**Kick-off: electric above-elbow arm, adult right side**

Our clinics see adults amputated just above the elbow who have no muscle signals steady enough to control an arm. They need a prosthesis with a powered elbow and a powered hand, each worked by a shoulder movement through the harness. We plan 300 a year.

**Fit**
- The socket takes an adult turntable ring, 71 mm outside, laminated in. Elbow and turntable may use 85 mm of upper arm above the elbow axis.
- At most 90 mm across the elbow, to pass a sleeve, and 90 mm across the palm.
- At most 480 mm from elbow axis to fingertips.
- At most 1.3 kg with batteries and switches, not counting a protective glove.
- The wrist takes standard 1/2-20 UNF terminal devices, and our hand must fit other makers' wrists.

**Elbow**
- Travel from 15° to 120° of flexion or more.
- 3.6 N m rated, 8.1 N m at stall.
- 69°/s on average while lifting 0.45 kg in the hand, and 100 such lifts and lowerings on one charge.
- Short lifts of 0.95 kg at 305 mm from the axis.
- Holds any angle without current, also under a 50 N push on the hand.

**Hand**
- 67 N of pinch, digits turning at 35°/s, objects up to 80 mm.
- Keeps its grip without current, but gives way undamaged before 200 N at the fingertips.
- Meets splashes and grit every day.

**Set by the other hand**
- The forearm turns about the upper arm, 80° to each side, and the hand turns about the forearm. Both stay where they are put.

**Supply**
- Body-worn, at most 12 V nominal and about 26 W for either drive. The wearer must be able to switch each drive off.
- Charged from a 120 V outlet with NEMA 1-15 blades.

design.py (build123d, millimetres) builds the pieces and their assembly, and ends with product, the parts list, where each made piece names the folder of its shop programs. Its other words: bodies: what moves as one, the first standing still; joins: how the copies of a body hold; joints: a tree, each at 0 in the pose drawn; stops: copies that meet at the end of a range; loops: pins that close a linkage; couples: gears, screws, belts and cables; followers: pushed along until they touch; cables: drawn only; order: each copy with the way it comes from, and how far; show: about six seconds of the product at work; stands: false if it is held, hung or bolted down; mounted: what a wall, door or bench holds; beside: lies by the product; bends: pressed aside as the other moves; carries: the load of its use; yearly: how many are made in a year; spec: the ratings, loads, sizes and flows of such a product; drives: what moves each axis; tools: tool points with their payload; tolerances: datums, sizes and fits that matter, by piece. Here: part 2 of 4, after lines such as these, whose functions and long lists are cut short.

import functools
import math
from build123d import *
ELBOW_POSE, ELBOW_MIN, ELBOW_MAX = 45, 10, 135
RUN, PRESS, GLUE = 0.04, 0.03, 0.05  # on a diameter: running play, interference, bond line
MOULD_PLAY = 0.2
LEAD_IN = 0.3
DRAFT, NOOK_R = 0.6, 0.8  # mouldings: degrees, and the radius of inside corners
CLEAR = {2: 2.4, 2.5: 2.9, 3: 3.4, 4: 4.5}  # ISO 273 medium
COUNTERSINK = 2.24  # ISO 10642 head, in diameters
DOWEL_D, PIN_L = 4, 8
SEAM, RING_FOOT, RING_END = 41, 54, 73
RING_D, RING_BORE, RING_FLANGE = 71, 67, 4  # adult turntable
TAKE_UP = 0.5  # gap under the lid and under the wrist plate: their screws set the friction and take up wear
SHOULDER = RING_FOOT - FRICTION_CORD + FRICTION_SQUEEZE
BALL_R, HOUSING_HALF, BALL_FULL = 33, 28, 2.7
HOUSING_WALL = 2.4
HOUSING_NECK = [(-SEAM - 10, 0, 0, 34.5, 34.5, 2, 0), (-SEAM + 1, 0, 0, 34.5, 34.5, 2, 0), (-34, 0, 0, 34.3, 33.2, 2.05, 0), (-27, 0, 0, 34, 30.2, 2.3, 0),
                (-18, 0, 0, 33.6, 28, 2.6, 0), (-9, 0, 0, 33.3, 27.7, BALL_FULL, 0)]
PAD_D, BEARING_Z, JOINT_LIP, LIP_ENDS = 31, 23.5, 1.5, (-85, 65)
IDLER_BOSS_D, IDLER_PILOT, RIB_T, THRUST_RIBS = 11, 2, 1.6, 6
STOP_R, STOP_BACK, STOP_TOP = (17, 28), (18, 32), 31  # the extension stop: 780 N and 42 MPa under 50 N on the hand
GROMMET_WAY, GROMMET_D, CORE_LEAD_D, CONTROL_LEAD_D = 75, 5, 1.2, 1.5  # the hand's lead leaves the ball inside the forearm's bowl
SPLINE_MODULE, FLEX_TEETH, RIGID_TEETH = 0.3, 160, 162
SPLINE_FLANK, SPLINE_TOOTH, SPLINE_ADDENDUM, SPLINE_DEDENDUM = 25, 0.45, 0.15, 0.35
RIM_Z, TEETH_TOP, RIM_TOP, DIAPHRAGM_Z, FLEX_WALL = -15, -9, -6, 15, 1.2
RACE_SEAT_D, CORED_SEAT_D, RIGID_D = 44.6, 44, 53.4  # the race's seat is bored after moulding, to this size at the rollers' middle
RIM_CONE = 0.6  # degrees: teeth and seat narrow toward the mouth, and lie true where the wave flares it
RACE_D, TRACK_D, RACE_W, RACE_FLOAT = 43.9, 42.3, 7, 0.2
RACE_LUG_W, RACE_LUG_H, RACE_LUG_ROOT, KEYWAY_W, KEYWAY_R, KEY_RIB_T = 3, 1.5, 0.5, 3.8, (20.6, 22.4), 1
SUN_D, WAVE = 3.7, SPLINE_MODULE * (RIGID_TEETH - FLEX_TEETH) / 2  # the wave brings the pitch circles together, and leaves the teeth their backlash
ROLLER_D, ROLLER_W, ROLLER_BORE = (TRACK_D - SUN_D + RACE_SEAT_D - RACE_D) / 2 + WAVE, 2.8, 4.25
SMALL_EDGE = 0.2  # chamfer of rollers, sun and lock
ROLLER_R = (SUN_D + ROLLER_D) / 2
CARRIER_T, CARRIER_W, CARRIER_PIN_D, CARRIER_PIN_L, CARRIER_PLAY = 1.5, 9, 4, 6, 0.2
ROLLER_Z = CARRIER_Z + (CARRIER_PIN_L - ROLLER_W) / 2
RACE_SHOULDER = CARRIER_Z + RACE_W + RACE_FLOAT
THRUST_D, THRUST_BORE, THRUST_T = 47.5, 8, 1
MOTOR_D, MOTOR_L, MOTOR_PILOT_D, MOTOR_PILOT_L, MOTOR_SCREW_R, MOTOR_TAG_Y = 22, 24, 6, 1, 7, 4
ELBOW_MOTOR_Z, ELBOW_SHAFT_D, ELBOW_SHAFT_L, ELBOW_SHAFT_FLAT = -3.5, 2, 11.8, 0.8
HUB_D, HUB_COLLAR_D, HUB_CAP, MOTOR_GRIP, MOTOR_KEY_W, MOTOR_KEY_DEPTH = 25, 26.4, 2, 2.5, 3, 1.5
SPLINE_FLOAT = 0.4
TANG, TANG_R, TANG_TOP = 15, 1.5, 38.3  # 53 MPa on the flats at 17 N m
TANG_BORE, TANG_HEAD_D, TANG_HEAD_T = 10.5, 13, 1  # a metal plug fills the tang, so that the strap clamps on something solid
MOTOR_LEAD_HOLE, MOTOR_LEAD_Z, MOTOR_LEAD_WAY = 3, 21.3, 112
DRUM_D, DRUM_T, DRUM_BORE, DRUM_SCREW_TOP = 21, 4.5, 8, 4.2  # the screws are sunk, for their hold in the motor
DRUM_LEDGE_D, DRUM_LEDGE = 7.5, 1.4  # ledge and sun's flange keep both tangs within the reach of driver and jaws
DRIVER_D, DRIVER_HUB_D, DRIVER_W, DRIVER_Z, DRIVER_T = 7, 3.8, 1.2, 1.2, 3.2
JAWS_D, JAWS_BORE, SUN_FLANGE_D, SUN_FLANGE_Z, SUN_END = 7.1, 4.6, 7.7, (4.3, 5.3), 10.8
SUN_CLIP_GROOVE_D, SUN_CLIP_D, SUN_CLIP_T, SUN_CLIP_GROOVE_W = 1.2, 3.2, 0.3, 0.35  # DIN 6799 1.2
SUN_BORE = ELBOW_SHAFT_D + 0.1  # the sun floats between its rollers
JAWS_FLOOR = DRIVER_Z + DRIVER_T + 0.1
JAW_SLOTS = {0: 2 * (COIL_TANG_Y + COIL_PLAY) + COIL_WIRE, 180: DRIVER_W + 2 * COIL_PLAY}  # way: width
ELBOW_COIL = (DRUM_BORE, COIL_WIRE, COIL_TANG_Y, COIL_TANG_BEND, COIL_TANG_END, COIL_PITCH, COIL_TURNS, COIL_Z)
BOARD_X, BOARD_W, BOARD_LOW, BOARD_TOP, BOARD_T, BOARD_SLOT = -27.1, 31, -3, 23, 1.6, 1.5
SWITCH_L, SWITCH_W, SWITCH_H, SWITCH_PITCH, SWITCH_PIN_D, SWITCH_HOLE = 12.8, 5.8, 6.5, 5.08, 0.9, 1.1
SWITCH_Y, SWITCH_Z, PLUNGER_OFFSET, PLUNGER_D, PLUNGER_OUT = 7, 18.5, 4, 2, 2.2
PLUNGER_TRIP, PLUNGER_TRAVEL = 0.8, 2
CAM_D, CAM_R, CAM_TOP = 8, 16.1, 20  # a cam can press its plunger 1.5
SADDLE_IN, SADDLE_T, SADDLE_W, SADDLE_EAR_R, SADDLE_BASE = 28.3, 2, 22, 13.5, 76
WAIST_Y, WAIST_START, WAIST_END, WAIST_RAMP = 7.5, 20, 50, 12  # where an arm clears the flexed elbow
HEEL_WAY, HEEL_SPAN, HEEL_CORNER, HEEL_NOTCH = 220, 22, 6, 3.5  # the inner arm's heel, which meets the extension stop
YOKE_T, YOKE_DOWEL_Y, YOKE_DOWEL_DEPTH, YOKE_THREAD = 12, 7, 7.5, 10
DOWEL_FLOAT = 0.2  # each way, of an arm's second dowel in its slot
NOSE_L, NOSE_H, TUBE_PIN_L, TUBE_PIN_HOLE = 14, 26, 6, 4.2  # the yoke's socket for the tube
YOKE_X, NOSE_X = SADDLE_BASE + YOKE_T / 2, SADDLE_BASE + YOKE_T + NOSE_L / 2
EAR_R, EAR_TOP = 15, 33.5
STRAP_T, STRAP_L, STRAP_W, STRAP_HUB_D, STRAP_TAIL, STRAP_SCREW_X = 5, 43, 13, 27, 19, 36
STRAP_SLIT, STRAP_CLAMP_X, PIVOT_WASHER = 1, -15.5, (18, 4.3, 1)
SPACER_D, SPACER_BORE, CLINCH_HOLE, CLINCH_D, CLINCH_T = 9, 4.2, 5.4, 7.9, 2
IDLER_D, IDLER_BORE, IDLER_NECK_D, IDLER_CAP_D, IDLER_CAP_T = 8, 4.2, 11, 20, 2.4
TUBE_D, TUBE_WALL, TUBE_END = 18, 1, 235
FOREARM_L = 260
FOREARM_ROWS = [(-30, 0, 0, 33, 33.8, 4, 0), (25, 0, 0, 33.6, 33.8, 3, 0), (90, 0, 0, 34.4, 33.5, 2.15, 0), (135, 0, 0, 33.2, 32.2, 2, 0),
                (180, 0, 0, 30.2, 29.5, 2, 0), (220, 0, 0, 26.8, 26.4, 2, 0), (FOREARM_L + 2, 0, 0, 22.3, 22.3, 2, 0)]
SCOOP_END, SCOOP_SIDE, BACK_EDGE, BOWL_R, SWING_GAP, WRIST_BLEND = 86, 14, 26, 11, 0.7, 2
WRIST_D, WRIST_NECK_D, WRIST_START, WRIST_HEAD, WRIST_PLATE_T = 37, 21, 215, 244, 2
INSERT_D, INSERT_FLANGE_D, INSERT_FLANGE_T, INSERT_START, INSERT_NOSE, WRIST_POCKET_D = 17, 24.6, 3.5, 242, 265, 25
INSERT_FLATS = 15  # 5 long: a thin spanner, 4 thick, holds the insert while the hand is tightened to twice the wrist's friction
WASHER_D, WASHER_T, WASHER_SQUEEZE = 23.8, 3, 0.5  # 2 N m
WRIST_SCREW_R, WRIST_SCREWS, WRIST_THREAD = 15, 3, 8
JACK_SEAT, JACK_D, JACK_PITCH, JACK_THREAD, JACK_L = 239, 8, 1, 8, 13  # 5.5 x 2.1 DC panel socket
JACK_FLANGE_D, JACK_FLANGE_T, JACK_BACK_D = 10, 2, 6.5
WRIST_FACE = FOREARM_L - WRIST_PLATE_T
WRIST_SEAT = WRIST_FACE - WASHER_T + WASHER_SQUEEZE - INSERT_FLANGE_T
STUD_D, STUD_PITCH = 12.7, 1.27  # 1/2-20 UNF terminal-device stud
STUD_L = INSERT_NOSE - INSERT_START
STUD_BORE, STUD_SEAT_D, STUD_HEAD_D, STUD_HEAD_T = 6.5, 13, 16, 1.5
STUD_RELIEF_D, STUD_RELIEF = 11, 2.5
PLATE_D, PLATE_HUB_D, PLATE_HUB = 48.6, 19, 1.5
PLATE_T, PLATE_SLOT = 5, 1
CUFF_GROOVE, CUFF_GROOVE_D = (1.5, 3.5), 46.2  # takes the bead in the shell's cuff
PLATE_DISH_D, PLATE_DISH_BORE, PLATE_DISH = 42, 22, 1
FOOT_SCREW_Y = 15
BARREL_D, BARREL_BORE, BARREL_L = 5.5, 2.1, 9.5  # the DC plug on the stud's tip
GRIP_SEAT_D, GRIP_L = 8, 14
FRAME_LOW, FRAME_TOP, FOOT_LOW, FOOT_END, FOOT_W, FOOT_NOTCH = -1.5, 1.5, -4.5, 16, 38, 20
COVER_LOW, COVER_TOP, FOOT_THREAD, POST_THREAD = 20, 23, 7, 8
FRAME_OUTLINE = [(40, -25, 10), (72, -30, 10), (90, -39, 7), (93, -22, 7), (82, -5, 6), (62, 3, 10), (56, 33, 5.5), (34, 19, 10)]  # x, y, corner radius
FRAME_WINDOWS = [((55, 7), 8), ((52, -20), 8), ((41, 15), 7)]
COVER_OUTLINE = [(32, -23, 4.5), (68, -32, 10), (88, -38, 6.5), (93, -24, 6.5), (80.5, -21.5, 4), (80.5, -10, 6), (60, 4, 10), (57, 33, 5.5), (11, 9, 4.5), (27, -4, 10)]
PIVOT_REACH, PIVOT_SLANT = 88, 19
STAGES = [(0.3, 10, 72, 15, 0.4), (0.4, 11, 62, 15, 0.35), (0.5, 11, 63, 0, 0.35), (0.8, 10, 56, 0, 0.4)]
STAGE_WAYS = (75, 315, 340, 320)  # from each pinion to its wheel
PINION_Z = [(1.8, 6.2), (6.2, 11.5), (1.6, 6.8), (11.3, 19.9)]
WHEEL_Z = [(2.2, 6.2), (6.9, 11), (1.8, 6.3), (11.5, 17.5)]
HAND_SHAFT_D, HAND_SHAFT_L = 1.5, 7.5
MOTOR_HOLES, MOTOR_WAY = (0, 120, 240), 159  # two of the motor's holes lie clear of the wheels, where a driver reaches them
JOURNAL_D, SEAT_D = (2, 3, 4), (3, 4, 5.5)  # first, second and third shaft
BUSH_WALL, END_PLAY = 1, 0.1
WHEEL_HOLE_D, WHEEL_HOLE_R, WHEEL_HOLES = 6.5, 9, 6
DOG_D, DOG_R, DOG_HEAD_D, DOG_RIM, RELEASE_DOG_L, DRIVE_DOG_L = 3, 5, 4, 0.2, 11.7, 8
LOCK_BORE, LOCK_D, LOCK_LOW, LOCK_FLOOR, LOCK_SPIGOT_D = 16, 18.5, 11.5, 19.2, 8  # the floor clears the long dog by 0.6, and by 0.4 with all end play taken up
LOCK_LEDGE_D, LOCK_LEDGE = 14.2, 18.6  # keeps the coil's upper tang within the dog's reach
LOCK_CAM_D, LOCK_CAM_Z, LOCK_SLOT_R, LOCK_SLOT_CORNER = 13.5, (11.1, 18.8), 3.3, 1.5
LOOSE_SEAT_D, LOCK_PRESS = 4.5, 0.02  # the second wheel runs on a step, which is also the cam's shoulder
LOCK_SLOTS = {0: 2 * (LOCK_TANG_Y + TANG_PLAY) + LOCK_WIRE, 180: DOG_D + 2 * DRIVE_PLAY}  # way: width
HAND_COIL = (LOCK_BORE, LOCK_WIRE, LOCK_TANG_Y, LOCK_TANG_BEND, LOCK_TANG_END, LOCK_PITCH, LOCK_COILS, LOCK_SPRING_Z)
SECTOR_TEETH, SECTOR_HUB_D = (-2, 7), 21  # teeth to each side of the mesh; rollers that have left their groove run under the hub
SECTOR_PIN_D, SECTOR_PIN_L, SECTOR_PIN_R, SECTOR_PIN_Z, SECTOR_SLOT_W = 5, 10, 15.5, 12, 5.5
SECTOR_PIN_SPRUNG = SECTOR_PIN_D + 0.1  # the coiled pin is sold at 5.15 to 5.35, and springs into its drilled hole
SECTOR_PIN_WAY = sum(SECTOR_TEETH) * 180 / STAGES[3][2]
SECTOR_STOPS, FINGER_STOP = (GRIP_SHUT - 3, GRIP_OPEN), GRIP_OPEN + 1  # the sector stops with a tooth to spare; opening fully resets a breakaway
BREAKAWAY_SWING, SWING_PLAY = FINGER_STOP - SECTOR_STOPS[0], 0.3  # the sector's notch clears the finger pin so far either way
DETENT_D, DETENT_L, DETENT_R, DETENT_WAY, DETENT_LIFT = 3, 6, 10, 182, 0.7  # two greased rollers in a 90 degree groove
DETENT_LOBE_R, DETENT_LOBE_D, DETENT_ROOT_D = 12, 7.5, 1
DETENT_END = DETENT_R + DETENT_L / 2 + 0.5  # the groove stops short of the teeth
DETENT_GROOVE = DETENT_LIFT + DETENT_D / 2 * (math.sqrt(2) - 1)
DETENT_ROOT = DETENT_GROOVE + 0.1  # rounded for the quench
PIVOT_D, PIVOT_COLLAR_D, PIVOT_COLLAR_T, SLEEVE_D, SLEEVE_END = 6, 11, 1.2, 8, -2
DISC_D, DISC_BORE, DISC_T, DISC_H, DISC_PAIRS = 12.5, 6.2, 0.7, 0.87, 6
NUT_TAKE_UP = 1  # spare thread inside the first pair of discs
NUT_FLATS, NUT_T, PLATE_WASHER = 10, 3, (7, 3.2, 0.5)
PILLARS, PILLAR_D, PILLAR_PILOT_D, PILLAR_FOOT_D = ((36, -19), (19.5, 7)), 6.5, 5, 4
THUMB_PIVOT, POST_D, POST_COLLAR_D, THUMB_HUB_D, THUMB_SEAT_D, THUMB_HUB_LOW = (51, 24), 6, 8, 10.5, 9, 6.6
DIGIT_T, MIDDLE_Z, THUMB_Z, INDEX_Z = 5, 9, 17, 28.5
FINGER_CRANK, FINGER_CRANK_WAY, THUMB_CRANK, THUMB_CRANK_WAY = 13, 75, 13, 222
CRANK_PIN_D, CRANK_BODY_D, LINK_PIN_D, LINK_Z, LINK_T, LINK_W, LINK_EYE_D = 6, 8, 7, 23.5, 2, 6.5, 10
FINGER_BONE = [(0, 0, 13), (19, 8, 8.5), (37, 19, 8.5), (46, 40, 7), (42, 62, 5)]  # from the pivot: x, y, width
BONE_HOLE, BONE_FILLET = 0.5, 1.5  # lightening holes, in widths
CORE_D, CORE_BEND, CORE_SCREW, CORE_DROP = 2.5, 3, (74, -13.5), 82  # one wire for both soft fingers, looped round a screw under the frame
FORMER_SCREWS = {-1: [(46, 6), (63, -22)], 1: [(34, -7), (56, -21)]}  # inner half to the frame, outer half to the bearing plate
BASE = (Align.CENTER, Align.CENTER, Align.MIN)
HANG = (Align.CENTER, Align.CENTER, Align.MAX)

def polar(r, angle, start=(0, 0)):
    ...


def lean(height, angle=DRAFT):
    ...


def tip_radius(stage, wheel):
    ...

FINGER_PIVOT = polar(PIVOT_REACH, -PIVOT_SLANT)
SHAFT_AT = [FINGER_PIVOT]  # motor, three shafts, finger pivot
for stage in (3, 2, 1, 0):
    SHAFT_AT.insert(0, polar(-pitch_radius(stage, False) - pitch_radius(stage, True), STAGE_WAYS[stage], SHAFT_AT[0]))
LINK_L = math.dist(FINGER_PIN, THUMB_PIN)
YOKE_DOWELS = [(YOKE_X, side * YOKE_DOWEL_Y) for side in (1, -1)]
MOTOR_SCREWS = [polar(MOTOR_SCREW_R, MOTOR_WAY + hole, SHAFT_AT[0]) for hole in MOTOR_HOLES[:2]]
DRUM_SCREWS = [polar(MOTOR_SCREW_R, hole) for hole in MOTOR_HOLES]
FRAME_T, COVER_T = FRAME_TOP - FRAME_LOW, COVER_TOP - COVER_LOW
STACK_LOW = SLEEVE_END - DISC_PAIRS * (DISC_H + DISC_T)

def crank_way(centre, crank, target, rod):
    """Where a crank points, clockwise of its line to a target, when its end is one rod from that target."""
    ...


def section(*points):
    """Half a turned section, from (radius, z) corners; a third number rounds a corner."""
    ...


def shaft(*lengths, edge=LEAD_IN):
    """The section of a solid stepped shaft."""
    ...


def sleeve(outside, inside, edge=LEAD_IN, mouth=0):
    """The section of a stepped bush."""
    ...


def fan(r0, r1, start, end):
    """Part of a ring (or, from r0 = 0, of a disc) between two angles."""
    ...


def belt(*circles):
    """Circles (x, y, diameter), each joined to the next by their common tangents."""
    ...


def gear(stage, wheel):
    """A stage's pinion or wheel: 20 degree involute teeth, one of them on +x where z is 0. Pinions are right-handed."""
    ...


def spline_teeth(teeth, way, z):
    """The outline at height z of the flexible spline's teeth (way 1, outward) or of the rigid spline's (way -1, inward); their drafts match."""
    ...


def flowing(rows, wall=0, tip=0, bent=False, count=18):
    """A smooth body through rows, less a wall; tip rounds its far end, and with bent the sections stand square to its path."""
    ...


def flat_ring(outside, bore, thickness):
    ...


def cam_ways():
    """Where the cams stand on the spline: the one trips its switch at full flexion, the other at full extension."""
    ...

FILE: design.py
def spline_moulding():
    """Cup, motor support, hub, tang and limit cams in one."""
    root, bore, hub, motor = SPLINE_MODULE * FLEX_TEETH / 2 - SPLINE_DEDENDUM, CORED_SEAT_D / 2, (HUB_D - MOULD_PLAY) / 2, (MOTOR_D + 2 * GLUE) / 2
    under, cap, back, collar = DIAPHRAGM_Z - FLEX_WALL, SADDLE_IN - HUB_CAP, ELBOW_MOTOR_Z + MOTOR_L, BEARING_Z - SPLINE_FLOAT
    taper, slope, mouth, wall = lean(DIAPHRAGM_Z - RIM_TOP, 1), lean(RIM_TOP - RIM_Z, 1) / 2, ELBOW_MOTOR_Z + 8, bore + FLEX_WALL
    with BuildPart() as spline:
        revolve(section((bore + LEAD_IN, RIM_Z), (root - 0.1, RIM_Z), (root - 0.1, TEETH_TOP), (root - 0.1 - lean(RIM_TOP - TEETH_TOP), RIM_TOP), (wall - slope, RIM_TOP + 3),
                        (wall - slope - taper, DIAPHRAGM_Z, NOOK_R + FLEX_WALL), (HUB_COLLAR_D / 2 + lean(collar - DIAPHRAGM_Z), DIAPHRAGM_Z, NOOK_R),
                        (HUB_COLLAR_D / 2, collar), (hub, collar), (hub - lean(SADDLE_IN - collar), SADDLE_IN - LEAD_IN), (hub - LEAD_IN, SADDLE_IN),
                        (0, SADDLE_IN), (0, cap), (motor - 1, cap, NOOK_R), (motor - 0.9, back), (motor, back),
                        (motor + lean(back - mouth, 1), mouth + LEAD_IN), (motor + 1.5 * LEAD_IN, mouth), (hub, mouth), (hub + lean(under - mouth), under, NOOK_R),
                        (bore - slope - taper, under, NOOK_R), (bore + slope, RIM_Z + LEAD_IN)), Axis.Z)
        with BuildSketch(Plane.XY.offset(back - MOTOR_GRIP)):  # keys for the notches in the motor's end cap
            with PolarLocations(MOTOR_D / 2 - MOTOR_KEY_DEPTH, 2):
                Rectangle(MOTOR_KEY_DEPTH + 0.5, MOTOR_KEY_W, align=(Align.MIN, Align.CENTER))
        extrude(amount=cap - back + MOTOR_GRIP + 0.5, taper=-DRAFT)
        with BuildSketch(Plane.XY.offset(SADDLE_IN)):
            RectangleRounded(TANG, TANG, TANG_R)
        extrude(amount=TANG_TOP - SADDLE_IN, taper=DRAFT)
        with Locations((0, 0, TANG_TOP)):
            cored = (TANG_BORE - MOULD_PLAY) / 2
            Cone(cored - lean(TANG_TOP - cap), cored, TANG_TOP - cap, align=HANG, mode=Mode.SUBTRACT)
        with Locations(*[(*polar(CAM_R, way), DIAPHRAGM_Z) for way in cam_ways()]):
            high, core = CAM_TOP - DIAPHRAGM_Z, CAM_D / 2 - FLEX_WALL - 0.2
            Cone(CAM_D / 2 + lean(high), CAM_D / 2, high, align=BASE)
            Cone(core - lean(high), core, high, align=BASE, mode=Mode.SUBTRACT)
        with BuildPart():
            loft([Pos(0, 0, z) * spline_teeth(FLEX_TEETH, 1, z) for z in (RIM_Z, TEETH_TOP)], ruled=True)
            Cylinder(bore + 2 * LEAD_IN, BALL_R, align=HANG, mode=Mode.SUBTRACT)
        with BuildSketch(Plane.XY.offset(RACE_SHOULDER)):  # a pair of ribs for each of the race's lugs, and the keyway between them
            with GridLocations(bore + KEYWAY_R[0], KEYWAY_W + KEY_RIB_T, 2, 2):
                Rectangle(bore - KEYWAY_R[0], KEY_RIB_T)
        extrude(amount=under + 0.1 - RACE_SHOULDER, taper=-DRAFT)
        with BuildSketch(Plane.XY.offset(RACE_SHOULDER + RACE_LUG_H + RACE_FLOAT)):
            Rectangle(2 * KEYWAY_R[1], KEYWAY_W)
        extrude(amount=RIM_Z - RIM_TOP, taper=-DRAFT, mode=Mode.SUBTRACT)
    return spline.part


def seat_corners():
    """(radius, z) along the race's bored seat: lead-in, cone and shoulder."""
    radius = lambda z: RACE_SEAT_D / 2 + (z - ROLLER_Z - ROLLER_W / 2) * lean(1, RIM_CONE)
    return [(radius(RIM_Z) + LEAD_IN, RIM_Z), *[(radius(z), z) for z in (RIM_Z + 2 * LEAD_IN, RACE_SHOULDER)], (TRACK_D / 2, RACE_SHOULDER)]


def make_flexible_spline():
    """Round as made; the sprung race carries its teeth into the housing's at two opposite places."""
    with BuildPart() as spline:
        add(spline_moulding())
        revolve(section((TRACK_D / 2, RIM_Z), *seat_corners()), Axis.Z, mode=Mode.SUBTRACT)
        with Locations((0, 0, TANG_TOP)):  # reamed for the plug
            Hole(TANG_BORE / 2, TANG_TOP - MOTOR_LEAD_Z)
        with Locations(Plane((0, 0, MOTOR_LEAD_Z), z_dir=(*polar(1, MOTOR_LEAD_WAY), 0))):
            Cylinder(MOTOR_LEAD_HOLE / 2, HUB_D, align=BASE, mode=Mode.SUBTRACT)
    return spline.part


def make_roller_race():
    """The rollers' track and their spring, round as made. It lies greased between the spline's shoulder and the thrust washer, and its lugs key it."""
    top = RACE_W + RACE_LUG_H
    with BuildPart() as race:
        revolve(sleeve([(RACE_D, 0, top)], [(TRACK_D, 0, top)], edge=SMALL_EDGE, mouth=LEAD_IN), Axis.Z)
        with BuildSketch(Plane.YZ):
            with Locations((0, RACE_W)), GridLocations(RACE_D + RACE_LUG_W, 0, 2, 1):
                RectangleRounded(RACE_D, RACE_W, RACE_LUG_ROOT, align=(Align.CENTER, Align.MIN))
        extrude(amount=RACE_D, both=True, mode=Mode.SUBTRACT)
    return race.part


def make_tang_plug():
    """Bonded in with epoxy from inside the spline; tapped M4 for the pivot screw, whose pull its head takes."""
    under = SADDLE_IN - HUB_CAP
    with BuildPart() as plug:
        revolve(sleeve([(TANG_HEAD_D, under - TANG_HEAD_T, under), (TANG_BORE - GLUE, under, TANG_TOP)], [(4, under - TANG_HEAD_T, TANG_TOP)]), Axis.Z)
    return plug.part


def make_motor(shaft_d):
    """22 mm bell-armature motor: the front face is z = 0, the can lies below."""
    with BuildPart() as can:
        revolve(shaft((MOTOR_D, -MOTOR_L, 0)), Axis.Z)
        Cylinder(MOTOR_PILOT_D / 2 - 0.01, MOTOR_PILOT_L, align=BASE)
        with Locations((0, 0, MOTOR_PILOT_L)):
            Hole((shaft_d + RUN) / 2, MOTOR_L - 2)
        with Locations(*[polar(MOTOR_SCREW_R, hole) for hole in MOTOR_HOLES]):
            Hole(1, 3.5)
        with Locations((0, 0, -MOTOR_L)), PolarLocations(MOTOR_D / 2, 2):  # locating notches
            Box(2 * MOTOR_KEY_DEPTH + MOULD_PLAY, MOTOR_KEY_W + 0.1, MOTOR_GRIP + MOULD_PLAY, align=BASE, mode=Mode.SUBTRACT)
        with Locations((0, MOTOR_TAG_Y, -MOTOR_L), (0, -MOTOR_TAG_Y, -MOTOR_L)):  # solder tags
            Box(1.5, 0.4, 1.5, align=HANG)
    return can.part


def make_rotor(shaft_d, length):
    with BuildPart() as rotor:
        revolve(shaft((shaft_d, MOTOR_PILOT_L - MOTOR_L + 2.1, length), edge=0.15), Axis.Z)
    return rotor.part


def shaft_section(play=0):
    """The elbow motor's shaft, where it has its flat."""
    with BuildSketch() as outline:
        Circle((ELBOW_SHAFT_D + play) / 2)
        split(bisect_by=Plane.YZ.offset(ELBOW_SHAFT_FLAT + play / 2), keep=Keep.BOTTOM)
    return outline.sketch


def make_elbow_rotor():
    """The end of the shaft's flat is the driver's shoulder."""
    groove = SUN_END + SUN_CLIP_T - SUN_CLIP_GROOVE_W, SUN_END + SUN_CLIP_T
    with BuildPart() as rotor:
        add(make_rotor(ELBOW_SHAFT_D, ELBOW_SHAFT_L))
        with Locations((ELBOW_SHAFT_FLAT, 0, DRIVER_Z)):
            Box(ELBOW_SHAFT_D, ELBOW_SHAFT_D, ELBOW_SHAFT_L, align=(Align.MIN, Align.CENTER, Align.MIN), mode=Mode.SUBTRACT)
        revolve(sleeve([(SUN_CLIP_D, *groove)], [(SUN_CLIP_GROOVE_D, *groove)], edge=0), Axis.Z, mode=Mode.SUBTRACT)
    return rotor.part


def make_elbow_lock_drum():
    """Centred by the motor's pilot and screwed to its face."""
    with BuildPart() as drum:
        revolve(sleeve([(DRUM_D, 0, DRUM_T)], [(MOTOR_PILOT_D, 0, MOTOR_PILOT_L), (DRUM_LEDGE_D, MOTOR_PILOT_L, DRUM_LEDGE), (DRUM_BORE, DRUM_LEDGE, DRUM_T)], mouth=SMALL_EDGE), Axis.Z)
        with Locations(*[(*at, DRUM_SCREW_TOP) for at in DRUM_SCREWS]):
            CounterSinkHole(CLEAR[2] / 2, COUNTERSINK, counter_sink_angle=90)
    return drum.part


def make_elbow_lock_driver():
    """On the shaft's flat. One arm pulls a tang and frees the coil; then the other meets the sun's jaws and turns them."""
    with BuildPart() as driver:
        with BuildSketch(Plane.XY.offset(DRIVER_Z)) as plan:
            Circle(DRIVER_D / 2)
            Rectangle(2 * DRIVER_D, DRIVER_W, mode=Mode.INTERSECT)
            Circle(DRIVER_HUB_D / 2)
            fillet(nooks(plan), NOOK_R)
            add(shaft_section(GLUE), mode=Mode.SUBTRACT)
        extrude(amount=DRIVER_T)
    return driver.part


def make_elbow_lock_spring():
    """Greased, and wound up into the drum, on which it presses."""
    return lock_coil(*ELBOW_COIL)


def make_sun_sleeve():
    """Loose on the motor's shaft. Driven from the load's side, a jaw of its head pushes a tang and opens the coil against the drum."""
    with BuildPart() as sun:
        revolve(sleeve([(JAWS_D, DRIVER_Z, SUN_FLANGE_Z[0]), (SUN_FLANGE_D, *SUN_FLANGE_Z), (SUN_D, SUN_FLANGE_Z[1], SUN_END)],
                       [(JAWS_BORE, DRIVER_Z, JAWS_FLOOR), (SUN_BORE, JAWS_FLOOR, SUN_END)], edge=SMALL_EDGE), Axis.Z)
        with BuildSketch():
            for way, width in JAW_SLOTS.items():
                Rectangle(SUN_FLANGE_D, width, way, align=(Align.MIN, Align.CENTER))
        extrude(amount=JAWS_FLOOR, mode=Mode.SUBTRACT)
    return sun.part


def make_roller():
    with BuildPart() as roller:
        revolve(sleeve([(ROLLER_D, 0, ROLLER_W)], [(ROLLER_BORE, 0, ROLLER_W)], edge=SMALL_EDGE), Axis.Z)
    return roller.part


def make_carrier_plate():
    with BuildPart() as plate:
        with BuildSketch():
            SlotCenterToCenter(2 * ROLLER_R, CARRIER_W)
            Circle((SUN_D + CARRIER_PLAY) / 2, mode=Mode.SUBTRACT)
            with GridLocations(2 * ROLLER_R, 0, 2, 1):
                Circle((CARRIER_PIN_D - PRESS) / 2, mode=Mode.SUBTRACT)
        extrude(amount=CARRIER_T)
    return plate.part


def make_thrust_washer():
    return flat_ring(THRUST_D, THRUST_BORE, THRUST_T)


def make_limit_board():
    """x runs across the elbow, y outward; the switches stand on top."""
    with BuildPart() as board:
        with BuildSketch():
            with Locations((0, (BOARD_LOW + BOARD_TOP) / 2)):
                Rectangle(BOARD_W, BOARD_TOP - BOARD_LOW)
            with Locations(*[(side * SWITCH_Y + k * SWITCH_PITCH, SWITCH_Z) for side in (1, -1) for k in (-1, 0, 1)]):
                Circle(SWITCH_HOLE / 2, mode=Mode.SUBTRACT)
        extrude(amount=BOARD_T)
    return board.part


def make_microswitch():
    with BuildPart() as case:
        Box(SWITCH_L, SWITCH_W, SWITCH_H, align=BASE)
        with GridLocations(SWITCH_PITCH, 0, 3, 1):
            Cylinder(SWITCH_PIN_D / 2, 2.6, align=HANG)
        with Locations((-PLUNGER_OFFSET, 0, SWITCH_H)):
            Hole(PLUNGER_D / 2 + 0.05, 3 + PLUNGER_TRAVEL + 0.1)
    return case.part


def make_plunger():
    with BuildPart() as plunger:
        with Locations((-PLUNGER_OFFSET, 0, SWITCH_H - 3)):
            Cylinder(PLUNGER_D / 2, 3 + PLUNGER_OUT, align=BASE)
        fillet(plunger.edges().sort_by(Axis.Z)[-1], PLUNGER_D / 2 - 0.05)
    return plunger.part


def make_grommet():
    with BuildPart() as grommet:
        inner, outer = -HOUSING_WALL / 2 - 0.3, HOUSING_WALL / 2 + 0.2
        revolve(sleeve([(GROMMET_D + 2, inner - 1, inner), (GROMMET_D, inner, outer), (GROMMET_D + 2, outer, outer + 1)], [(2 * CORE_LEAD_D + 0.4, inner - 1, outer + 1)]), Axis.Z)
    return grommet.part


# ================================================================ Forearm

def saddle_arm():
    """What both arms share: the ear, the waist, and the holes at the yoke."""
    end, side = SADDLE_BASE + YOKE_T, SADDLE_W / 2
    with BuildSketch() as arm:
        Circle(SADDLE_EAR_R)
        Polygon(polar(SADDLE_EAR_R, -82), (WAIST_START, -side), (end, -side), (end, side), (WAIST_END + WAIST_RAMP, side), (WAIST_END, WAIST_Y), (WAIST_START, WAIST_Y),
                polar(SADDLE_EAR_R, 70), align=None)
        with Locations(YOKE_DOWELS[0]):
            Circle(DOWEL_D / 2, mode=Mode.SUBTRACT)
        with Locations(YOKE_DOWELS[1]):  # the slot's flanks carry the torque, and its length takes up the dowels' pitch
            SlotCenterToCenter(2 * DOWEL_FLOAT, DOWEL_D, 90, mode=Mode.SUBTRACT)
    return arm.sketch

def make_outer_arm():
    """The saddle's outer arm: its ear is a fork for the tang. z = 0 is the face on the yoke."""
    with BuildPart() as arm:
        with BuildSketch():
            add(saddle_arm())
            with Locations((TANG / 2, 0)):
                RectangleRounded(2 * TANG, TANG + 0.1, TANG_R - 0.5, align=(Align.MAX, Align.CENTER), mode=Mode.SUBTRACT)
            with Locations((STRAP_SCREW_X, 0)):
                Circle(CLINCH_HOLE / 2, mode=Mode.SUBTRACT)
        extrude(amount=SADDLE_T)
        with Locations((YOKE_X, 0, SADDLE_T)):
            CounterSinkHole(CLEAR[3] / 2, COUNTERSINK * 3 / 2, counter_sink_angle=90)
    return arm.part


def make_inner_arm():
    """The saddle's inner arm turns on the idler bush; its heel takes a push on the straight arm past the gear, into the housing. z = 0 is its outside."""
    with BuildPart() as arm:
        with BuildSketch():
            add(saddle_arm())
            add(rounded_outline([(0, 0, 0), (*polar(STOP_R[1], HEEL_WAY), NOOK_R), (*polar(STOP_R[1], HEEL_WAY + HEEL_SPAN), HEEL_CORNER), (HEEL_CORNER, -SADDLE_W / 2, 0)]))
        extrude(amount=SADDLE_T)
        Hole(IDLER_D / 2)
        with Locations(Location((YOKE_X, 0, 0), (180, 0, 0))):
            CounterSinkHole(CLEAR[3] / 2, COUNTERSINK * 3 / 2, counter_sink_angle=90)
    return arm.part


def make_yoke():
    """Carries the elbow's torque from the outer arm to the tube, which is bonded and pinned in it."""
    with BuildPart() as yoke:
        with Locations((YOKE_X, 0)):
            Box(YOKE_T, SADDLE_W, 2 * SADDLE_IN)
        with Locations((NOSE_X, 0)):
            Box(NOSE_L, SADDLE_W, NOSE_H)
            Cylinder((DOWEL_D - PRESS) / 2, NOSE_H, mode=Mode.SUBTRACT)
        with Locations(Plane.YZ.offset(SADDLE_BASE)):
            Cylinder((TUBE_D + 2 * GLUE) / 2, YOKE_T + NOSE_L, align=BASE, mode=Mode.SUBTRACT)
        for end in (Location((YOKE_X, 0, SADDLE_IN)), Location((YOKE_X, 0, -SADDLE_IN), (180, 0, 0))):
            with Locations(end):
                Hole(3 / 2, YOKE_THREAD)
                with GridLocations(0, 2 * YOKE_DOWEL_Y, 1, 2):
                    Hole((DOWEL_D - PRESS) / 2, YOKE_DOWEL_DEPTH)
    return yoke.part


def strap_plan():
    with BuildSketch() as plan:
        with Locations(((STRAP_L - STRAP_TAIL) / 2, 0)):
            Rectangle(STRAP_L + STRAP_TAIL, STRAP_W)
        fillet(plan.vertices().group_by(Axis.X)[-1], STRAP_W / 2 - 1)
        Circle(STRAP_HUB_D / 2)
        fillet([v for v in plan.vertices() if abs(v.X) < STRAP_HUB_D / 2 and abs(abs(v.Y) - STRAP_W / 2) < 0.01], 2)
        fillet(plan.vertices().group_by(Axis.X)[0], 1)
        RectangleRounded(TANG, TANG, TANG_R, mode=Mode.SUBTRACT)
        with Locations((STRAP_SCREW_X, 0)):
            Circle(CLEAR[4] / 2, mode=Mode.SUBTRACT)
    return plan.sketch


def make_drive_strap():
    """Clamps the tang, and carries its torque to the saddle."""
    with BuildPart() as strap:
        extrude(strap_plan(), STRAP_T)
        Box(2 * STRAP_TAIL, STRAP_SLIT, STRAP_T, align=(Align.MAX, Align.CENTER, Align.MIN), mode=Mode.SUBTRACT)
        with Locations(Location((STRAP_CLAMP_X, 0, STRAP_T / 2), (-90, 0, 0))):
            Cylinder(CLEAR[2.5] / 2, STRAP_HUB_D, align=BASE, mode=Mode.SUBTRACT)
            Cylinder(2.5 / 2, STRAP_HUB_D, align=HANG, mode=Mode.SUBTRACT)
    return strap.part


def make_strap_spacer():
    return flat_ring(SPACER_D, SPACER_BORE, EAR_TOP - SADDLE_IN - SADDLE_T)


def make_idler_bush():
    """z runs outward from the housing's pad, in which its foot is piloted."""
    neck, cap = SADDLE_IN + SADDLE_T + 0.1 - HOUSING_HALF, EAR_TOP + 0.1 - HOUSING_HALF
    with BuildPart() as bush:
        revolve(sleeve([(IDLER_D - RUN, -IDLER_PILOT, neck), (IDLER_NECK_D, neck, cap), (IDLER_CAP_D, cap, cap + IDLER_CAP_T)], [(IDLER_BORE, -IDLER_PILOT, cap + IDLER_CAP_T)]), Axis.Z)
    return bush.part


def make_forearm_tube():
    with BuildPart() as tube:
        add(flat_ring(TUBE_D, TUBE_D - 2 * TUBE_WALL, TUBE_END - SADDLE_BASE))
        with Locations(Location((0, 0, NOSE_X - SADDLE_BASE), (90, 0, 0))):
            Cylinder(TUBE_PIN_HOLE / 2, 2 * TUBE_D, mode=Mode.SUBTRACT)
    return tube.part


def forearm_hollow():
    """The bowl in which the elbow swings, the bed of the saddle, and the bore of the tube."""
    neck = [(-x, 0, 0, RING_D / 2, RING_D / 2, 2, 0) for x in (RING_END + BALL_R, SHOULDER)] + HOUSING_NECK[1:-1]  # as it lies when fully flexed
    with BuildPart() as hollow:
        with BuildSketch() as bowl:
            with Locations((-2 * EAR_R, 0)):
                Rectangle(SADDLE_BASE + 2 * EAR_R, SADDLE_IN + 0.3, align=Align.MIN)
            fillet(bowl.vertices().group_by(Axis.X)[-1].sort_by(Axis.Y)[-1], BOWL_R)
        revolve(axis=Axis.X)
        with BuildSketch(Plane.XZ) as ball:
            Rectangle(BALL_R + 1.5, 2 * SADDLE_IN + SADDLE_T, align=(Align.MIN, Align.CENTER))
            fillet(ball.vertices().group_by(Axis.X)[-1], BALL_R - EAR_R + 2)
        revolve(axis=Axis.Z)
        add(Rot(0, 0, -ELBOW_MAX) * flowing(neck, -SWING_GAP, count=24))
        for end, width in ((SADDLE_BASE + YOKE_T + 0.1, SADDLE_W), (WAIST_START, 2 * SADDLE_EAR_R)):
            with Locations((end, 0)):
                Box(end + 2 * EAR_R, width + MOULD_PLAY, 2 * (SADDLE_IN + SADDLE_T + GLUE), align=(Align.MAX, Align.CENTER, Align.CENTER))
        with Locations((HEEL_NOTCH, -SADDLE_EAR_R)):  # notch for the heel
            Box(HEEL_NOTCH + 2 * EAR_R, EAR_R, EAR_TOP + 2, align=Align.MAX)
        with Locations((NOSE_X, 0)):
            Box(NOSE_L + MOULD_PLAY, SADDLE_W + MOULD_PLAY, NOSE_H + MOULD_PLAY)
        with Locations(Plane.YZ.offset(SADDLE_BASE - 1)):
            Cylinder((TUBE_D + GLUE) / 2, WRIST_START - SADDLE_BASE + 2, align=BASE)
    return hollow.part


def wrist_pocket():
    with BuildPart() as pocket:
        with Locations(Plane.YZ.offset(WRIST_START - 0.5)):
            Cylinder((WRIST_NECK_D + GLUE) / 2, FOREARM_L, align=BASE)
        with Locations(Plane.YZ.offset(WRIST_HEAD)):
            Cylinder((WRIST_D + GLUE) / 2, FOREARM_L, align=BASE)
    return pocket.part


def make_forearm_cover():
    with BuildPart() as foam:
        add(flowing(FOREARM_ROWS, count=14))
        with BuildSketch():  # ears, scoop and back edge
            with BuildLine():
                ear = ThreePointArc(polar(EAR_R, 90), polar(EAR_R, 180), polar(EAR_R, 240))
                back = Spline(ear @ 1, (BACK_EDGE - 7, -BALL_R + 8), (BACK_EDGE, -BALL_R - 3), tangents=(ear % 1, (0, -1)))
                scoop = Spline(ear @ 0, (SCOOP_END / 2, SCOOP_SIDE + 1), (SCOOP_END - 14, BALL_R - 10), (SCOOP_END + 1, BALL_R + 3), tangents=((1, 0), (1, 2)))
                Polyline(back @ 1, (FOREARM_L, -BALL_R - 3), (FOREARM_L, BALL_R + 3), scoop @ 1)
            make_face()
        extrude(amount=EAR_TOP + 2, both=True, mode=Mode.INTERSECT)
        fillet(foam.faces().sort_by(Axis.X)[-1].edges(), WRIST_BLEND)
        with Locations((0, 0, EAR_TOP), (0, 0, -EAR_TOP - 2)):  # lands for the strap and the idler's cap
            Box(2 * SCOOP_END + 20, 2 * BALL_R, 2, align=BASE, mode=Mode.SUBTRACT)
        add(forearm_hollow(), mode=Mode.SUBTRACT)
        add(wrist_pocket(), mode=Mode.SUBTRACT)
        with Locations((TANG / 2 + 0.2, 0)):
            Box(2 * TANG, TANG + 0.4, 2 * EAR_TOP, align=(Align.MAX, Align.CENTER, Align.MIN), mode=Mode.SUBTRACT)
        with Locations((STRAP_SCREW_X, 0)):
            Cylinder(SPACER_D / 2 + 0.1, 2 * EAR_TOP, align=BASE, mode=Mode.SUBTRACT)
        Cylinder(IDLER_NECK_D / 2 + 0.3, 2 * EAR_TOP, align=HANG, mode=Mode.SUBTRACT)
    return foam.part


# ================================================================ Wrist (z runs down the forearm from the elbow axis)

def make_wrist_housing():
    """Its face stops short of the plate, whose screws so set the squeeze of the rubber; its web carries the swivel's jack."""
    face = WRIST_FACE - TAKE_UP
    with BuildPart() as housing:
        revolve(sleeve([(WRIST_NECK_D, WRIST_START, WRIST_HEAD), (WRIST_D, WRIST_HEAD, face)],
                       [(TUBE_D + GLUE, WRIST_START, TUBE_END), (JACK_D, TUBE_END, JACK_SEAT), (INSERT_D, JACK_SEAT, WRIST_SEAT), (WRIST_POCKET_D, WRIST_SEAT, face)], mouth=LEAD_IN), Axis.Z)
        with Locations((0, 0, face)), PolarLocations(WRIST_SCREW_R, WRIST_SCREWS):
            Hole(2.5 / 2, WRIST_THREAD)
    return housing.part


def make_wrist_insert():
    """Tapped 1/2-20 UNF for the hand's stud. It turns all round against the rubber, so the hand is set wherever its thread seats."""
    with BuildPart() as insert:
        revolve(sleeve([(INSERT_D - RUN, INSERT_START, WRIST_SEAT), (INSERT_FLANGE_D, WRIST_SEAT, WRIST_SEAT + INSERT_FLANGE_T), (INSERT_D - RUN, WRIST_SEAT + INSERT_FLANGE_T, INSERT_NOSE)],
                       [(STUD_D, INSERT_START, INSERT_NOSE)]), Axis.Z)
        with Locations((0, 0, FOREARM_L)), PolarLocations(INSERT_FLATS / 2, 2):
            Box(INSERT_D, INSERT_D, INSERT_NOSE - FOREARM_L, align=(Align.MIN, Align.CENTER, Align.MIN), mode=Mode.SUBTRACT)
    return insert.part


def make_wrist_washer():
    return flat_ring(WASHER_D, INSERT_D + 1, WASHER_T)


def make_wrist_plate():
    with BuildPart() as plate:
        add(flat_ring(WRIST_D - MOULD_PLAY, INSERT_D + 0.3, WRIST_PLATE_T))
        with Locations((0, 0, WRIST_PLATE_T)), PolarLocations(WRIST_SCREW_R, WRIST_SCREWS):
            CounterSinkHole(CLEAR[2.5] / 2, COUNTERSINK * 2.5 / 2, counter_sink_angle=90)
    return plate.part


# ================================================================ Hand (x from the end plate's face, z along the pivots)

def cuff_bead(play=0):
    """The section of the groove in the end plate's rim, or with play of the bead that lies in it."""
    start, end = CUFF_GROOVE[0] + play, CUFF_GROOVE[1] - play
    return sleeve([(PLATE_D + 1, start, end)], [(CUFF_GROOVE_D, start, end)], edge=0)


def make_end_plate():
    """z runs into the hand; the slot takes the frame's foot."""
    rim, hub, bore = PLATE_D / 2, PLATE_HUB_D / 2, STUD_SEAT_D / 2
    with BuildPart() as plate:
        revolve(section((bore, -PLATE_HUB), (hub - LEAD_IN, -PLATE_HUB), (hub, -PLATE_HUB + LEAD_IN), (hub, 0), (rim - LEAD_IN, 0), (rim, LEAD_IN),
                        (rim, PLATE_T - 0.5), (rim - 0.5, PLATE_T), (bore + LEAD_IN, PLATE_T), (bore, PLATE_T - LEAD_IN)), Axis.Z)
        revolve(sleeve([(PLATE_DISH_D, 0, PLATE_DISH)], [(PLATE_DISH_BORE, 0, PLATE_DISH)], edge=0), Axis.Z, mode=Mode.SUBTRACT)
        revolve(cuff_bead(), Axis.Z, mode=Mode.SUBTRACT)
        with Locations((0, (FOOT_LOW + FRAME_TOP) / 2, PLATE_T)):
            Box(2 * PLATE_D, FRAME_TOP - FOOT_LOW + GLUE, PLATE_SLOT, align=HANG, mode=Mode.SUBTRACT)
        with Locations(*[Location((side * FOOT_SCREW_Y, (FOOT_LOW + FRAME_TOP) / 2, PLATE_DISH), (180, 0, 0)) for side in (1, -1)]):
            CounterSinkHole(CLEAR[3] / 2, COUNTERSINK * 3 / 2, counter_sink_angle=90)
    return plate.part


def make_stud():
    """Hollow, for the hand's lead; its tip carries the swivel's plug."""
    tip, relief = -PLATE_HUB - STUD_L, -PLATE_HUB - STUD_RELIEF
    with BuildPart() as stud:
        revolve(section((STUD_BORE / 2, tip), (STUD_D / 2 - 0.9, tip), (STUD_D / 2, tip + 0.9), (STUD_D / 2, relief), (STUD_RELIEF_D / 2, relief), (STUD_RELIEF_D / 2, -PLATE_HUB),
                        ((STUD_SEAT_D + PRESS) / 2 - LEAD_IN, -PLATE_HUB), ((STUD_SEAT_D + PRESS) / 2, -PLATE_HUB + LEAD_IN), ((STUD_SEAT_D + PRESS) / 2, PLATE_T),
                        (STUD_HEAD_D / 2, PLATE_T), (STUD_HEAD_D / 2, PLATE_T + STUD_HEAD_T), (STUD_BORE / 2, PLATE_T + STUD_HEAD_T)), Axis.Z)
        with Locations(Location((0, 0, tip), (180, 0, 0))):
            CounterSinkHole(GRIP_SEAT_D / 2, GRIP_SEAT_D / 2 + LEAD_IN, GRIP_L, 90)
    return stud.part


def make_swivel_jack():
    """Screwed into the wrist housing's web; z = 0 is the underside of its flange."""
    with BuildPart() as jack:
        revolve(shaft((JACK_BACK_D, -JACK_L, -JACK_THREAD), (JACK_D, -JACK_THREAD, 0), (JACK_FLANGE_D, 0, JACK_FLANGE_T), edge=0), Axis.Z)
        with Locations((0, 0, -JACK_THREAD - 1)):
            Cylinder(BARREL_D / 2 + END_PLAY, JACK_L, align=BASE, mode=Mode.SUBTRACT)
            Cylinder((BARREL_BORE - END_PLAY) / 2, JACK_THREAD + JACK_FLANGE_T, align=BASE)
    return jack.part


def make_swivel_plug():
    """Enters its jack as the hand is screwed home, and turns in it with the wrist; z = 0 is the stud's tip."""
    with BuildPart() as plug:
        revolve(shaft((BARREL_D, -BARREL_L, 0), (GRIP_SEAT_D - 2 * GLUE, 0, GRIP_L)), Axis.Z)
        Cylinder(BARREL_BORE / 2, BARREL_L, align=HANG, mode=Mode.SUBTRACT)
    return plug.part


def rounded_outline(corners):
    """A plate's outline from (x, y, corner radius)."""
    with BuildSketch() as outline:
        Polygon(*[(x, y) for x, y, _ in corners], align=None)
        for x, y, radius in corners:
            if radius:
                fillet(outline.vertices().sort_by_distance((x, y, 0))[0], radius)
    return outline.sketch


def bush_seat(k):
    return JOURNAL_D[k] + 2 * BUSH_WALL


def frame_outline():
    foot, notch = PLATE_T - PLATE_SLOT, PLATE_T + 6
    return rounded_outline([(foot, -FOOT_W / 2, 0), (FOOT_END, -FOOT_W / 2, 0), *FRAME_OUTLINE, (FOOT_END, FOOT_W / 2, 0), (foot, FOOT_W / 2, 0), (foot, FOOT_NOTCH / 2, 0),
                            (notch, FOOT_NOTCH / 2, 3.2), (notch, -FOOT_NOTCH / 2, 3.2), (foot, -FOOT_NOTCH / 2, 0)])


def make_hand_frame():
    foot = PLATE_T - PLATE_SLOT
    with BuildPart() as frame:
        extrude(Pos(0, 0, FOOT_LOW) * frame_outline(), FRAME_TOP - FOOT_LOW, dir=(0, 0, 1))
        with Locations((FOOT_END, 0, FRAME_LOW)):
            Box(2 * PIVOT_REACH, 2 * PIVOT_REACH, FRAME_T, align=(Align.MIN, Align.CENTER, Align.MAX), mode=Mode.SUBTRACT)
        with BuildSketch():
            for at, d in frame_seats() + FRAME_WINDOWS:
                with Locations(at):
                    Circle(d / 2)
        extrude(amount=FRAME_T, both=True, mode=Mode.SUBTRACT)
        with Locations(*[(x, y, FRAME_TOP) for x, y in MOTOR_SCREWS]):
            CounterSinkHole(CLEAR[2] / 2, COUNTERSINK, counter_sink_angle=90)
        with Locations((*CORE_SCREW, FRAME_TOP)):
            CounterSinkHole(CLEAR[3] / 2, COUNTERSINK * 3 / 2, counter_sink_angle=90)
        with Locations(*FORMER_SCREWS[-1]):
            Hole(2.5 / 2)
        with Locations(*[Location((foot, side * FOOT_SCREW_Y, (FOOT_LOW + FRAME_TOP) / 2), (0, -90, 0)) for side in (1, -1)]):
            Cylinder(3 / 2, FOOT_THREAD, align=HANG, mode=Mode.SUBTRACT)
    return frame.part


def frame_seats():
    """The frame's reamed holes: where, and how wide."""
    return [(SHAFT_AT[0], MOTOR_PILOT_D), *[(SHAFT_AT[k + 1], bush_seat(k)) for k in range(3)], (FINGER_PIVOT, SLEEVE_D + 2 * BUSH_WALL),
            *[(at, PILLAR_FOOT_D) for at in (*PILLARS, THUMB_PIVOT)]]


def cover_seats():
    return [(SHAFT_AT[1], bush_seat(0)), (SHAFT_AT[2], LOCK_SPIGOT_D), (SHAFT_AT[3], bush_seat(2)), (FINGER_PIVOT, PIVOT_D + 2 * BUSH_WALL),
            *[(at, PILLAR_PILOT_D) for at in (*PILLARS, THUMB_PIVOT)]]


def arc_slot(centre, radius, start, end, width):
    with BuildSketch() as slot:
        with Locations(centre):
            SlotArc(Edge.make_three_point_arc(*(polar(radius, a) for a in (start, (start + end) / 2, end))), width)
    return slot.sketch


def make_bearing_plate():
    shut, wide = (crank_way(THUMB_PIVOT, THUMB_CRANK, polar(FINGER_CRANK, FINGER_CRANK_WAY - grip, FINGER_PIVOT), LINK_L) for grip in (SECTOR_STOPS[0], FINGER_STOP))
    wide -= math.degrees((CRANK_BODY_D - LINK_PIN_D + RUN) / 2 / THUMB_CRANK)
    pin, play = STAGE_WAYS[3] + 180 + SECTOR_PIN_WAY, math.degrees((SECTOR_SLOT_W - SECTOR_PIN_SPRUNG) / 2 / SECTOR_PIN_R)
    with BuildPart() as plate:
        with BuildSketch(Plane.XY.offset(COVER_LOW)):
            add(rounded_outline(COVER_OUTLINE))
            for at, d in cover_seats() + [(at, 2.5) for at in FORMER_SCREWS[1]]:
                with Locations(at):
                    Circle(d / 2, mode=Mode.SUBTRACT)
            add(arc_slot(FINGER_PIVOT, SECTOR_PIN_R, pin - SECTOR_STOPS[0] - play, pin - SECTOR_STOPS[1] + play, SECTOR_SLOT_W), mode=Mode.SUBTRACT)  # its ends stop the sector
            add(arc_slot(THUMB_PIVOT, THUMB_CRANK, shut, wide, CRANK_BODY_D), mode=Mode.SUBTRACT)  # for the thumb's pin; it stops digits that have broken away
        extrude(amount=COVER_T)
    return plate.part


def post(*body):
    """A post between the plates: pressed into the frame, piloted in the bearing plate and tapped M3."""
    with BuildPart() as part:
        revolve(shaft((PILLAR_FOOT_D + PRESS, FRAME_LOW, FRAME_TOP), *body, (PILLAR_PILOT_D - RUN, COVER_LOW, COVER_TOP - 0.2)), Axis.Z)
        with Locations((0, 0, COVER_TOP)):
            Hole(3 / 2, POST_THREAD)
    return part.part


def make_pillar():
    return post((PILLAR_D, FRAME_TOP, COVER_LOW))


def make_thumb_post():
    return post((POST_COLLAR_D, FRAME_TOP, THUMB_HUB_LOW - END_PLAY), (POST_D - RUN, THUMB_HUB_LOW - END_PLAY, COVER_LOW))


def make_thumb_hub():
    """Long, because the link pushes beside the thumb's plane."""
    under, top = THUMB_Z - DIGIT_T / 2, COVER_LOW - END_PLAY
    with BuildPart() as hub:
        revolve(sleeve([(THUMB_HUB_D, THUMB_HUB_LOW, under), (THUMB_SEAT_D + PRESS, under, top)], [(POST_D, THUMB_HUB_LOW, top)]), Axis.Z)
    return hub.part


def make_bush(bore, length):
    """Plain sintered-bronze bush, as sold: oversize for its seat."""
    with BuildPart() as bush:
        revolve(sleeve([(bore + 2 * BUSH_WALL + PRESS, 0, length)], [(bore, 0, length)], edge=0.2), Axis.Z)
    return bush.part


def make_motor_pinion():
    with BuildPart() as pinion:
        add(gear(0, False))
        Hole((HAND_SHAFT_D + GLUE) / 2)
    return pinion.part


def pinion_shaft(k):
    """Shaft k: a journal in each plate, a seat for its wheel or cam, and the next stage's pinion cut on it."""
    journal, seat, (low, high) = JOURNAL_D[k] - RUN, SEAT_D[k], PINION_Z[k + 1]
    first, last, root = FRAME_TOP + END_PLAY, COVER_LOW - END_PLAY, 2 * tip_radius(k + 1, False) - 4.5 * STAGES[k + 1][0]
    middle = [[(seat + 2 * PRESS, first, low), (root - 0.1, low, high), (seat, high, last)],
              [(LOOSE_SEAT_D, low, LOCK_CAM_Z[0]), (seat + LOCK_PRESS, LOCK_CAM_Z[0], last)],
              [(seat + PRESS, first, WHEEL_Z[2][1]), (seat + 1, WHEEL_Z[2][1], low), (root - 0.1, low, high)]][k]
    with BuildPart() as part:
        revolve(shaft((journal, FRAME_LOW + 0.2, first), *middle, (journal, last, COVER_TOP - 0.2), edge=0.2), Axis.Z)
        add(gear(k + 1, False))
    return part.part


def make_first_shaft():
    return pinion_shaft(0)


def make_second_shaft():
    return pinion_shaft(1)


def make_third_shaft():
    return pinion_shaft(2)


def make_first_wheel():
    with BuildPart() as wheel:
        add(gear(0, True))
        Hole(SEAT_D[0] / 2)
    return wheel.part


def make_second_wheel():
    """Loose on its shaft: its long dog frees the back-lock, and its short dog turns the cam."""
    with BuildPart() as wheel:
        add(gear(1, True))
        Hole((LOOSE_SEAT_D + END_PLAY) / 2)
        with PolarLocations(DOG_R, 2):
            Hole((DOG_D - GLUE) / 2)
        with Locations(Location((DOG_R, 0, WHEEL_Z[1][0]), (180, 0, 0))):
            CounterSinkHole((DOG_D - GLUE) / 2, DOG_HEAD_D / 2 + DOG_RIM, counter_sink_angle=90)
    return wheel.part


def make_release_dog():
    """Knurled, and pressed in from under the wheel; its head sets the height of its tip."""
    with BuildPart() as dog:
        revolve(section((0, 0), (DOG_HEAD_D / 2, 0), (DOG_HEAD_D / 2, DOG_RIM), (DOG_D / 2, DOG_RIM + (DOG_HEAD_D - DOG_D) / 2), (DOG_D / 2, RELEASE_DOG_L), (0, RELEASE_DOG_L)), Axis.Z)
        chamfer(dog.edges().sort_by(Axis.Z)[-1], DOG_RIM)
    return dog.part


def make_third_wheel():
    with BuildPart() as wheel:
        add(gear(2, True))
        Hole(SEAT_D[2] / 2)
        with PolarLocations(WHEEL_HOLE_R, WHEEL_HOLES):
            Hole(WHEEL_HOLE_D / 2)
    return wheel.part


def make_lock_cam():
    """Driven from the load's side, its wide slot pushes a tang and opens the spring against the drum."""
    with BuildPart() as cam:
        revolve(sleeve([(LOCK_CAM_D, *LOCK_CAM_Z)], [(SEAT_D[1], *LOCK_CAM_Z)]), Axis.Z)
        with BuildSketch():
            for way, width in LOCK_SLOTS.items():
                with PolarLocations(LOCK_SLOT_R, 1, way):
                    RectangleRounded(LOCK_CAM_D, width, LOCK_SLOT_CORNER, align=(Align.MIN, Align.CENTER))
        extrude(amount=COVER_LOW, mode=Mode.SUBTRACT)
    return cam.part


def lock_spring_path(bore, wire, tang_y, bend):
    """As fitted in the drum: coil radius, the angle at which each tang's bend leaves the coil, and the x at which the tang runs straight."""
    coil = (bore - wire) / 2
    angle = math.degrees(math.asin((tang_y - bend) / (coil - bend)))
    return coil, angle, polar(coil - bend, angle)[0]


def lock_coil(bore, wire, tang_y, bend, tang_end, pitch, turns, start):
    """The spring of either back-lock, with a tang turned in at each end."""
    coil, angle, straight = lock_spring_path(bore, wire, tang_y, bend)
    height = pitch * (turns + 2 * angle / 360)
    with BuildPart() as spring:
        with BuildSketch(Plane.XY.offset(start - wire / 2)):
            Circle(coil + wire / 2)
            Circle(coil - wire / 2, mode=Mode.SUBTRACT)
        extrude(amount=height + wire)
        with Locations(*[Location((tang_end, y, start + z), (0, 90, 0)) for y, z in ((-tang_y, 0.01), (tang_y, height - 0.01))]):
            Cylinder(wire / 2, straight + bend * 0.8 - tang_end, align=BASE)
    return spring.part


def make_lock_spring():
    """Wound up into the drum, on which it presses. The long dog pulls a tang, the coil shrinks, and it slips."""
    return lock_coil(*HAND_COIL)


def make_lock_drum():
    with BuildPart() as drum:
        revolve(sleeve([(LOCK_D, LOCK_LOW, COVER_LOW), (LOCK_SPIGOT_D + PRESS, COVER_LOW, COVER_TOP)],
                       [(LOCK_BORE, LOCK_LOW, LOCK_LEDGE), (LOCK_LEDGE_D, LOCK_LEDGE, LOCK_FLOOR), (bush_seat(1), LOCK_FLOOR, COVER_TOP)], mouth=LEAD_IN), Axis.Z)
    return drum.part


def nooks(sketch):
    """The inside corners of a sketch's outline."""
    face = sketch.faces()[0]
    return [v for v in sketch.vertices() if sum(face.is_inside(polar(0.2, a, (v.X, v.Y))) for a in range(1, 360, 2)) > 91]


def sector_blank():
    """The sector's outline before its teeth are cut, with a tooth gap on +x."""
    start, end = (k * 360 / STAGES[3][2] for k in SECTOR_TEETH)
    pin = FINGER_CRANK_WAY - STAGE_WAYS[3] + 180
    with BuildSketch() as blank:
        add(fan(0, tip_radius(3, True), start, end))
        add(belt(*[(*polar(r, DETENT_WAY - STAGE_WAYS[3] + 180), d) for r, d in ((DETENT_LOBE_R, DETENT_LOBE_D), (0, SECTOR_HUB_D), (-DETENT_LOBE_R, DETENT_LOBE_D))]))
        add(arc_slot((0, 0), FINGER_CRANK, pin - BREAKAWAY_SWING, pin + BREAKAWAY_SWING, CRANK_BODY_D + 2 * SWING_PLAY), mode=Mode.SUBTRACT)
        fillet(nooks(blank), BONE_FILLET)
    return blank.sketch


def sector_holes():
    return [((0, 0), PIVOT_D), (polar(SECTOR_PIN_R, SECTOR_PIN_WAY), SECTOR_PIN_D)]

def make_sector():
    """Two rollers lie in the groove across its underside; an overload lifts it over them."""
    along = DETENT_WAY - STAGE_WAYS[3]
    end = Plane((*polar(-DETENT_END, along), WHEEL_Z[3][0]), x_dir=(0, 0, 1), z_dir=(*polar(1, along), 0))
    with BuildPart() as sector:
        add(Rot(0, 0, 180 / STAGES[3][2]) * gear(3, True))
        extrude(sector_blank(), COVER_LOW, dir=(0, 0, 1), mode=Mode.INTERSECT)
        for at, d in sector_holes():
            with Locations(at):
                Hole(d / 2)
        with BuildSketch(end) as groove:
            RegularPolygon(DETENT_GROOVE, 4)
            SlotOverall(2 * DETENT_ROOT, DETENT_ROOT_D)
        extrude(amount=DETENT_END + DETENT_LOBE_R + DETENT_LOBE_D, mode=Mode.SUBTRACT)
        with BuildSketch(end):
            add(groove.sketch_local)
            split(bisect_by=Plane.XZ)
        revolve(axis=Axis(end.origin, end.x_dir), mode=Mode.SUBTRACT)
    return sector.part


def make_finger_shaft():
    """Its thread runs out without a groove, so that the shank guides every disc spring."""
    collar = WHEEL_Z[3][1]
    with BuildPart() as part:
        revolve(shaft((PIVOT_D, STACK_LOW - NUT_T - 1, STACK_LOW + NUT_TAKE_UP), (PIVOT_D - RUN, STACK_LOW + NUT_TAKE_UP, collar),
                      (PIVOT_COLLAR_D, collar, collar + PIVOT_COLLAR_T), (PIVOT_D - RUN, collar + PIVOT_COLLAR_T, INDEX_Z + DIGIT_T / 2 - DETENT_LIFT), edge=0.6), Axis.Z)
    return part.part


def make_finger_sleeve():
    """Carries the disc springs' thrust to the middle finger, and runs in the frame's bush."""
    top = MIDDLE_Z - DIGIT_T / 2
    with BuildPart() as part:
        revolve(sleeve([(SLEEVE_D - RUN, SLEEVE_END, FRAME_TOP + END_PLAY), (SLEEVE_D + 2, FRAME_TOP + END_PLAY, top)], [(PIVOT_D, SLEEVE_END, top)], edge=0.2), Axis.Z)
    return part.part


def make_disc_springs():
    inner, outer, cone, pair = DISC_BORE / 2, DISC_D / 2, DISC_H - DISC_T, 2 * DISC_T
    with BuildPart() as stack:
        for k in range(DISC_PAIRS):
            a, b = (k * (pair + cone) + cone * rise for rise in ((1, 0) if k % 2 else (0, 1)))
            revolve(section((inner, a - 0.01 * bool(k)), (outer, b - 0.01 * bool(k)), (outer, b + pair), (inner, a + pair)), Axis.Z)
    return stack.part


def bone_holes(bone):
    """Lightening holes, which also key the moulded cover: half way along each length of the bone after the first, and at the joints between these."""
    spots = [tuple((p + q * t) / (1 + t) for p, q in zip(a, b)) for a, b in zip(bone[1:], bone[2:]) for t in (0, 1)]
    return [((x, y), round(2 * d * BONE_HOLE - 0.5) / 2) for x, y, d in spots[1:]]


def bone_outline(bone, lobes):
    with BuildSketch() as outline:
        add(belt(*bone))
        for lobe in lobes:
            add(belt(bone[0], lobe))
        fillet(nooks(outline), BONE_FILLET)
    return outline.sketch


def finger_plate(*lobes):
    """What index and middle finger share; z = 0 is the middle of the plate."""
    crank = polar(FINGER_CRANK, FINGER_CRANK_WAY)
    with BuildPart() as finger:
        with BuildSketch():
            add(bone_outline(FINGER_BONE, [(*crank, LINK_EYE_D), *lobes]))
            for at, d in [((0, 0), PIVOT_D), (crank, CRANK_PIN_D), *bone_holes(FINGER_BONE)]:
                with Locations(at):
                    Circle(d / 2, mode=Mode.SUBTRACT)
        extrude(amount=DIGIT_T / 2, both=True)
    return finger.part


def make_index_finger():
    return finger_plate()
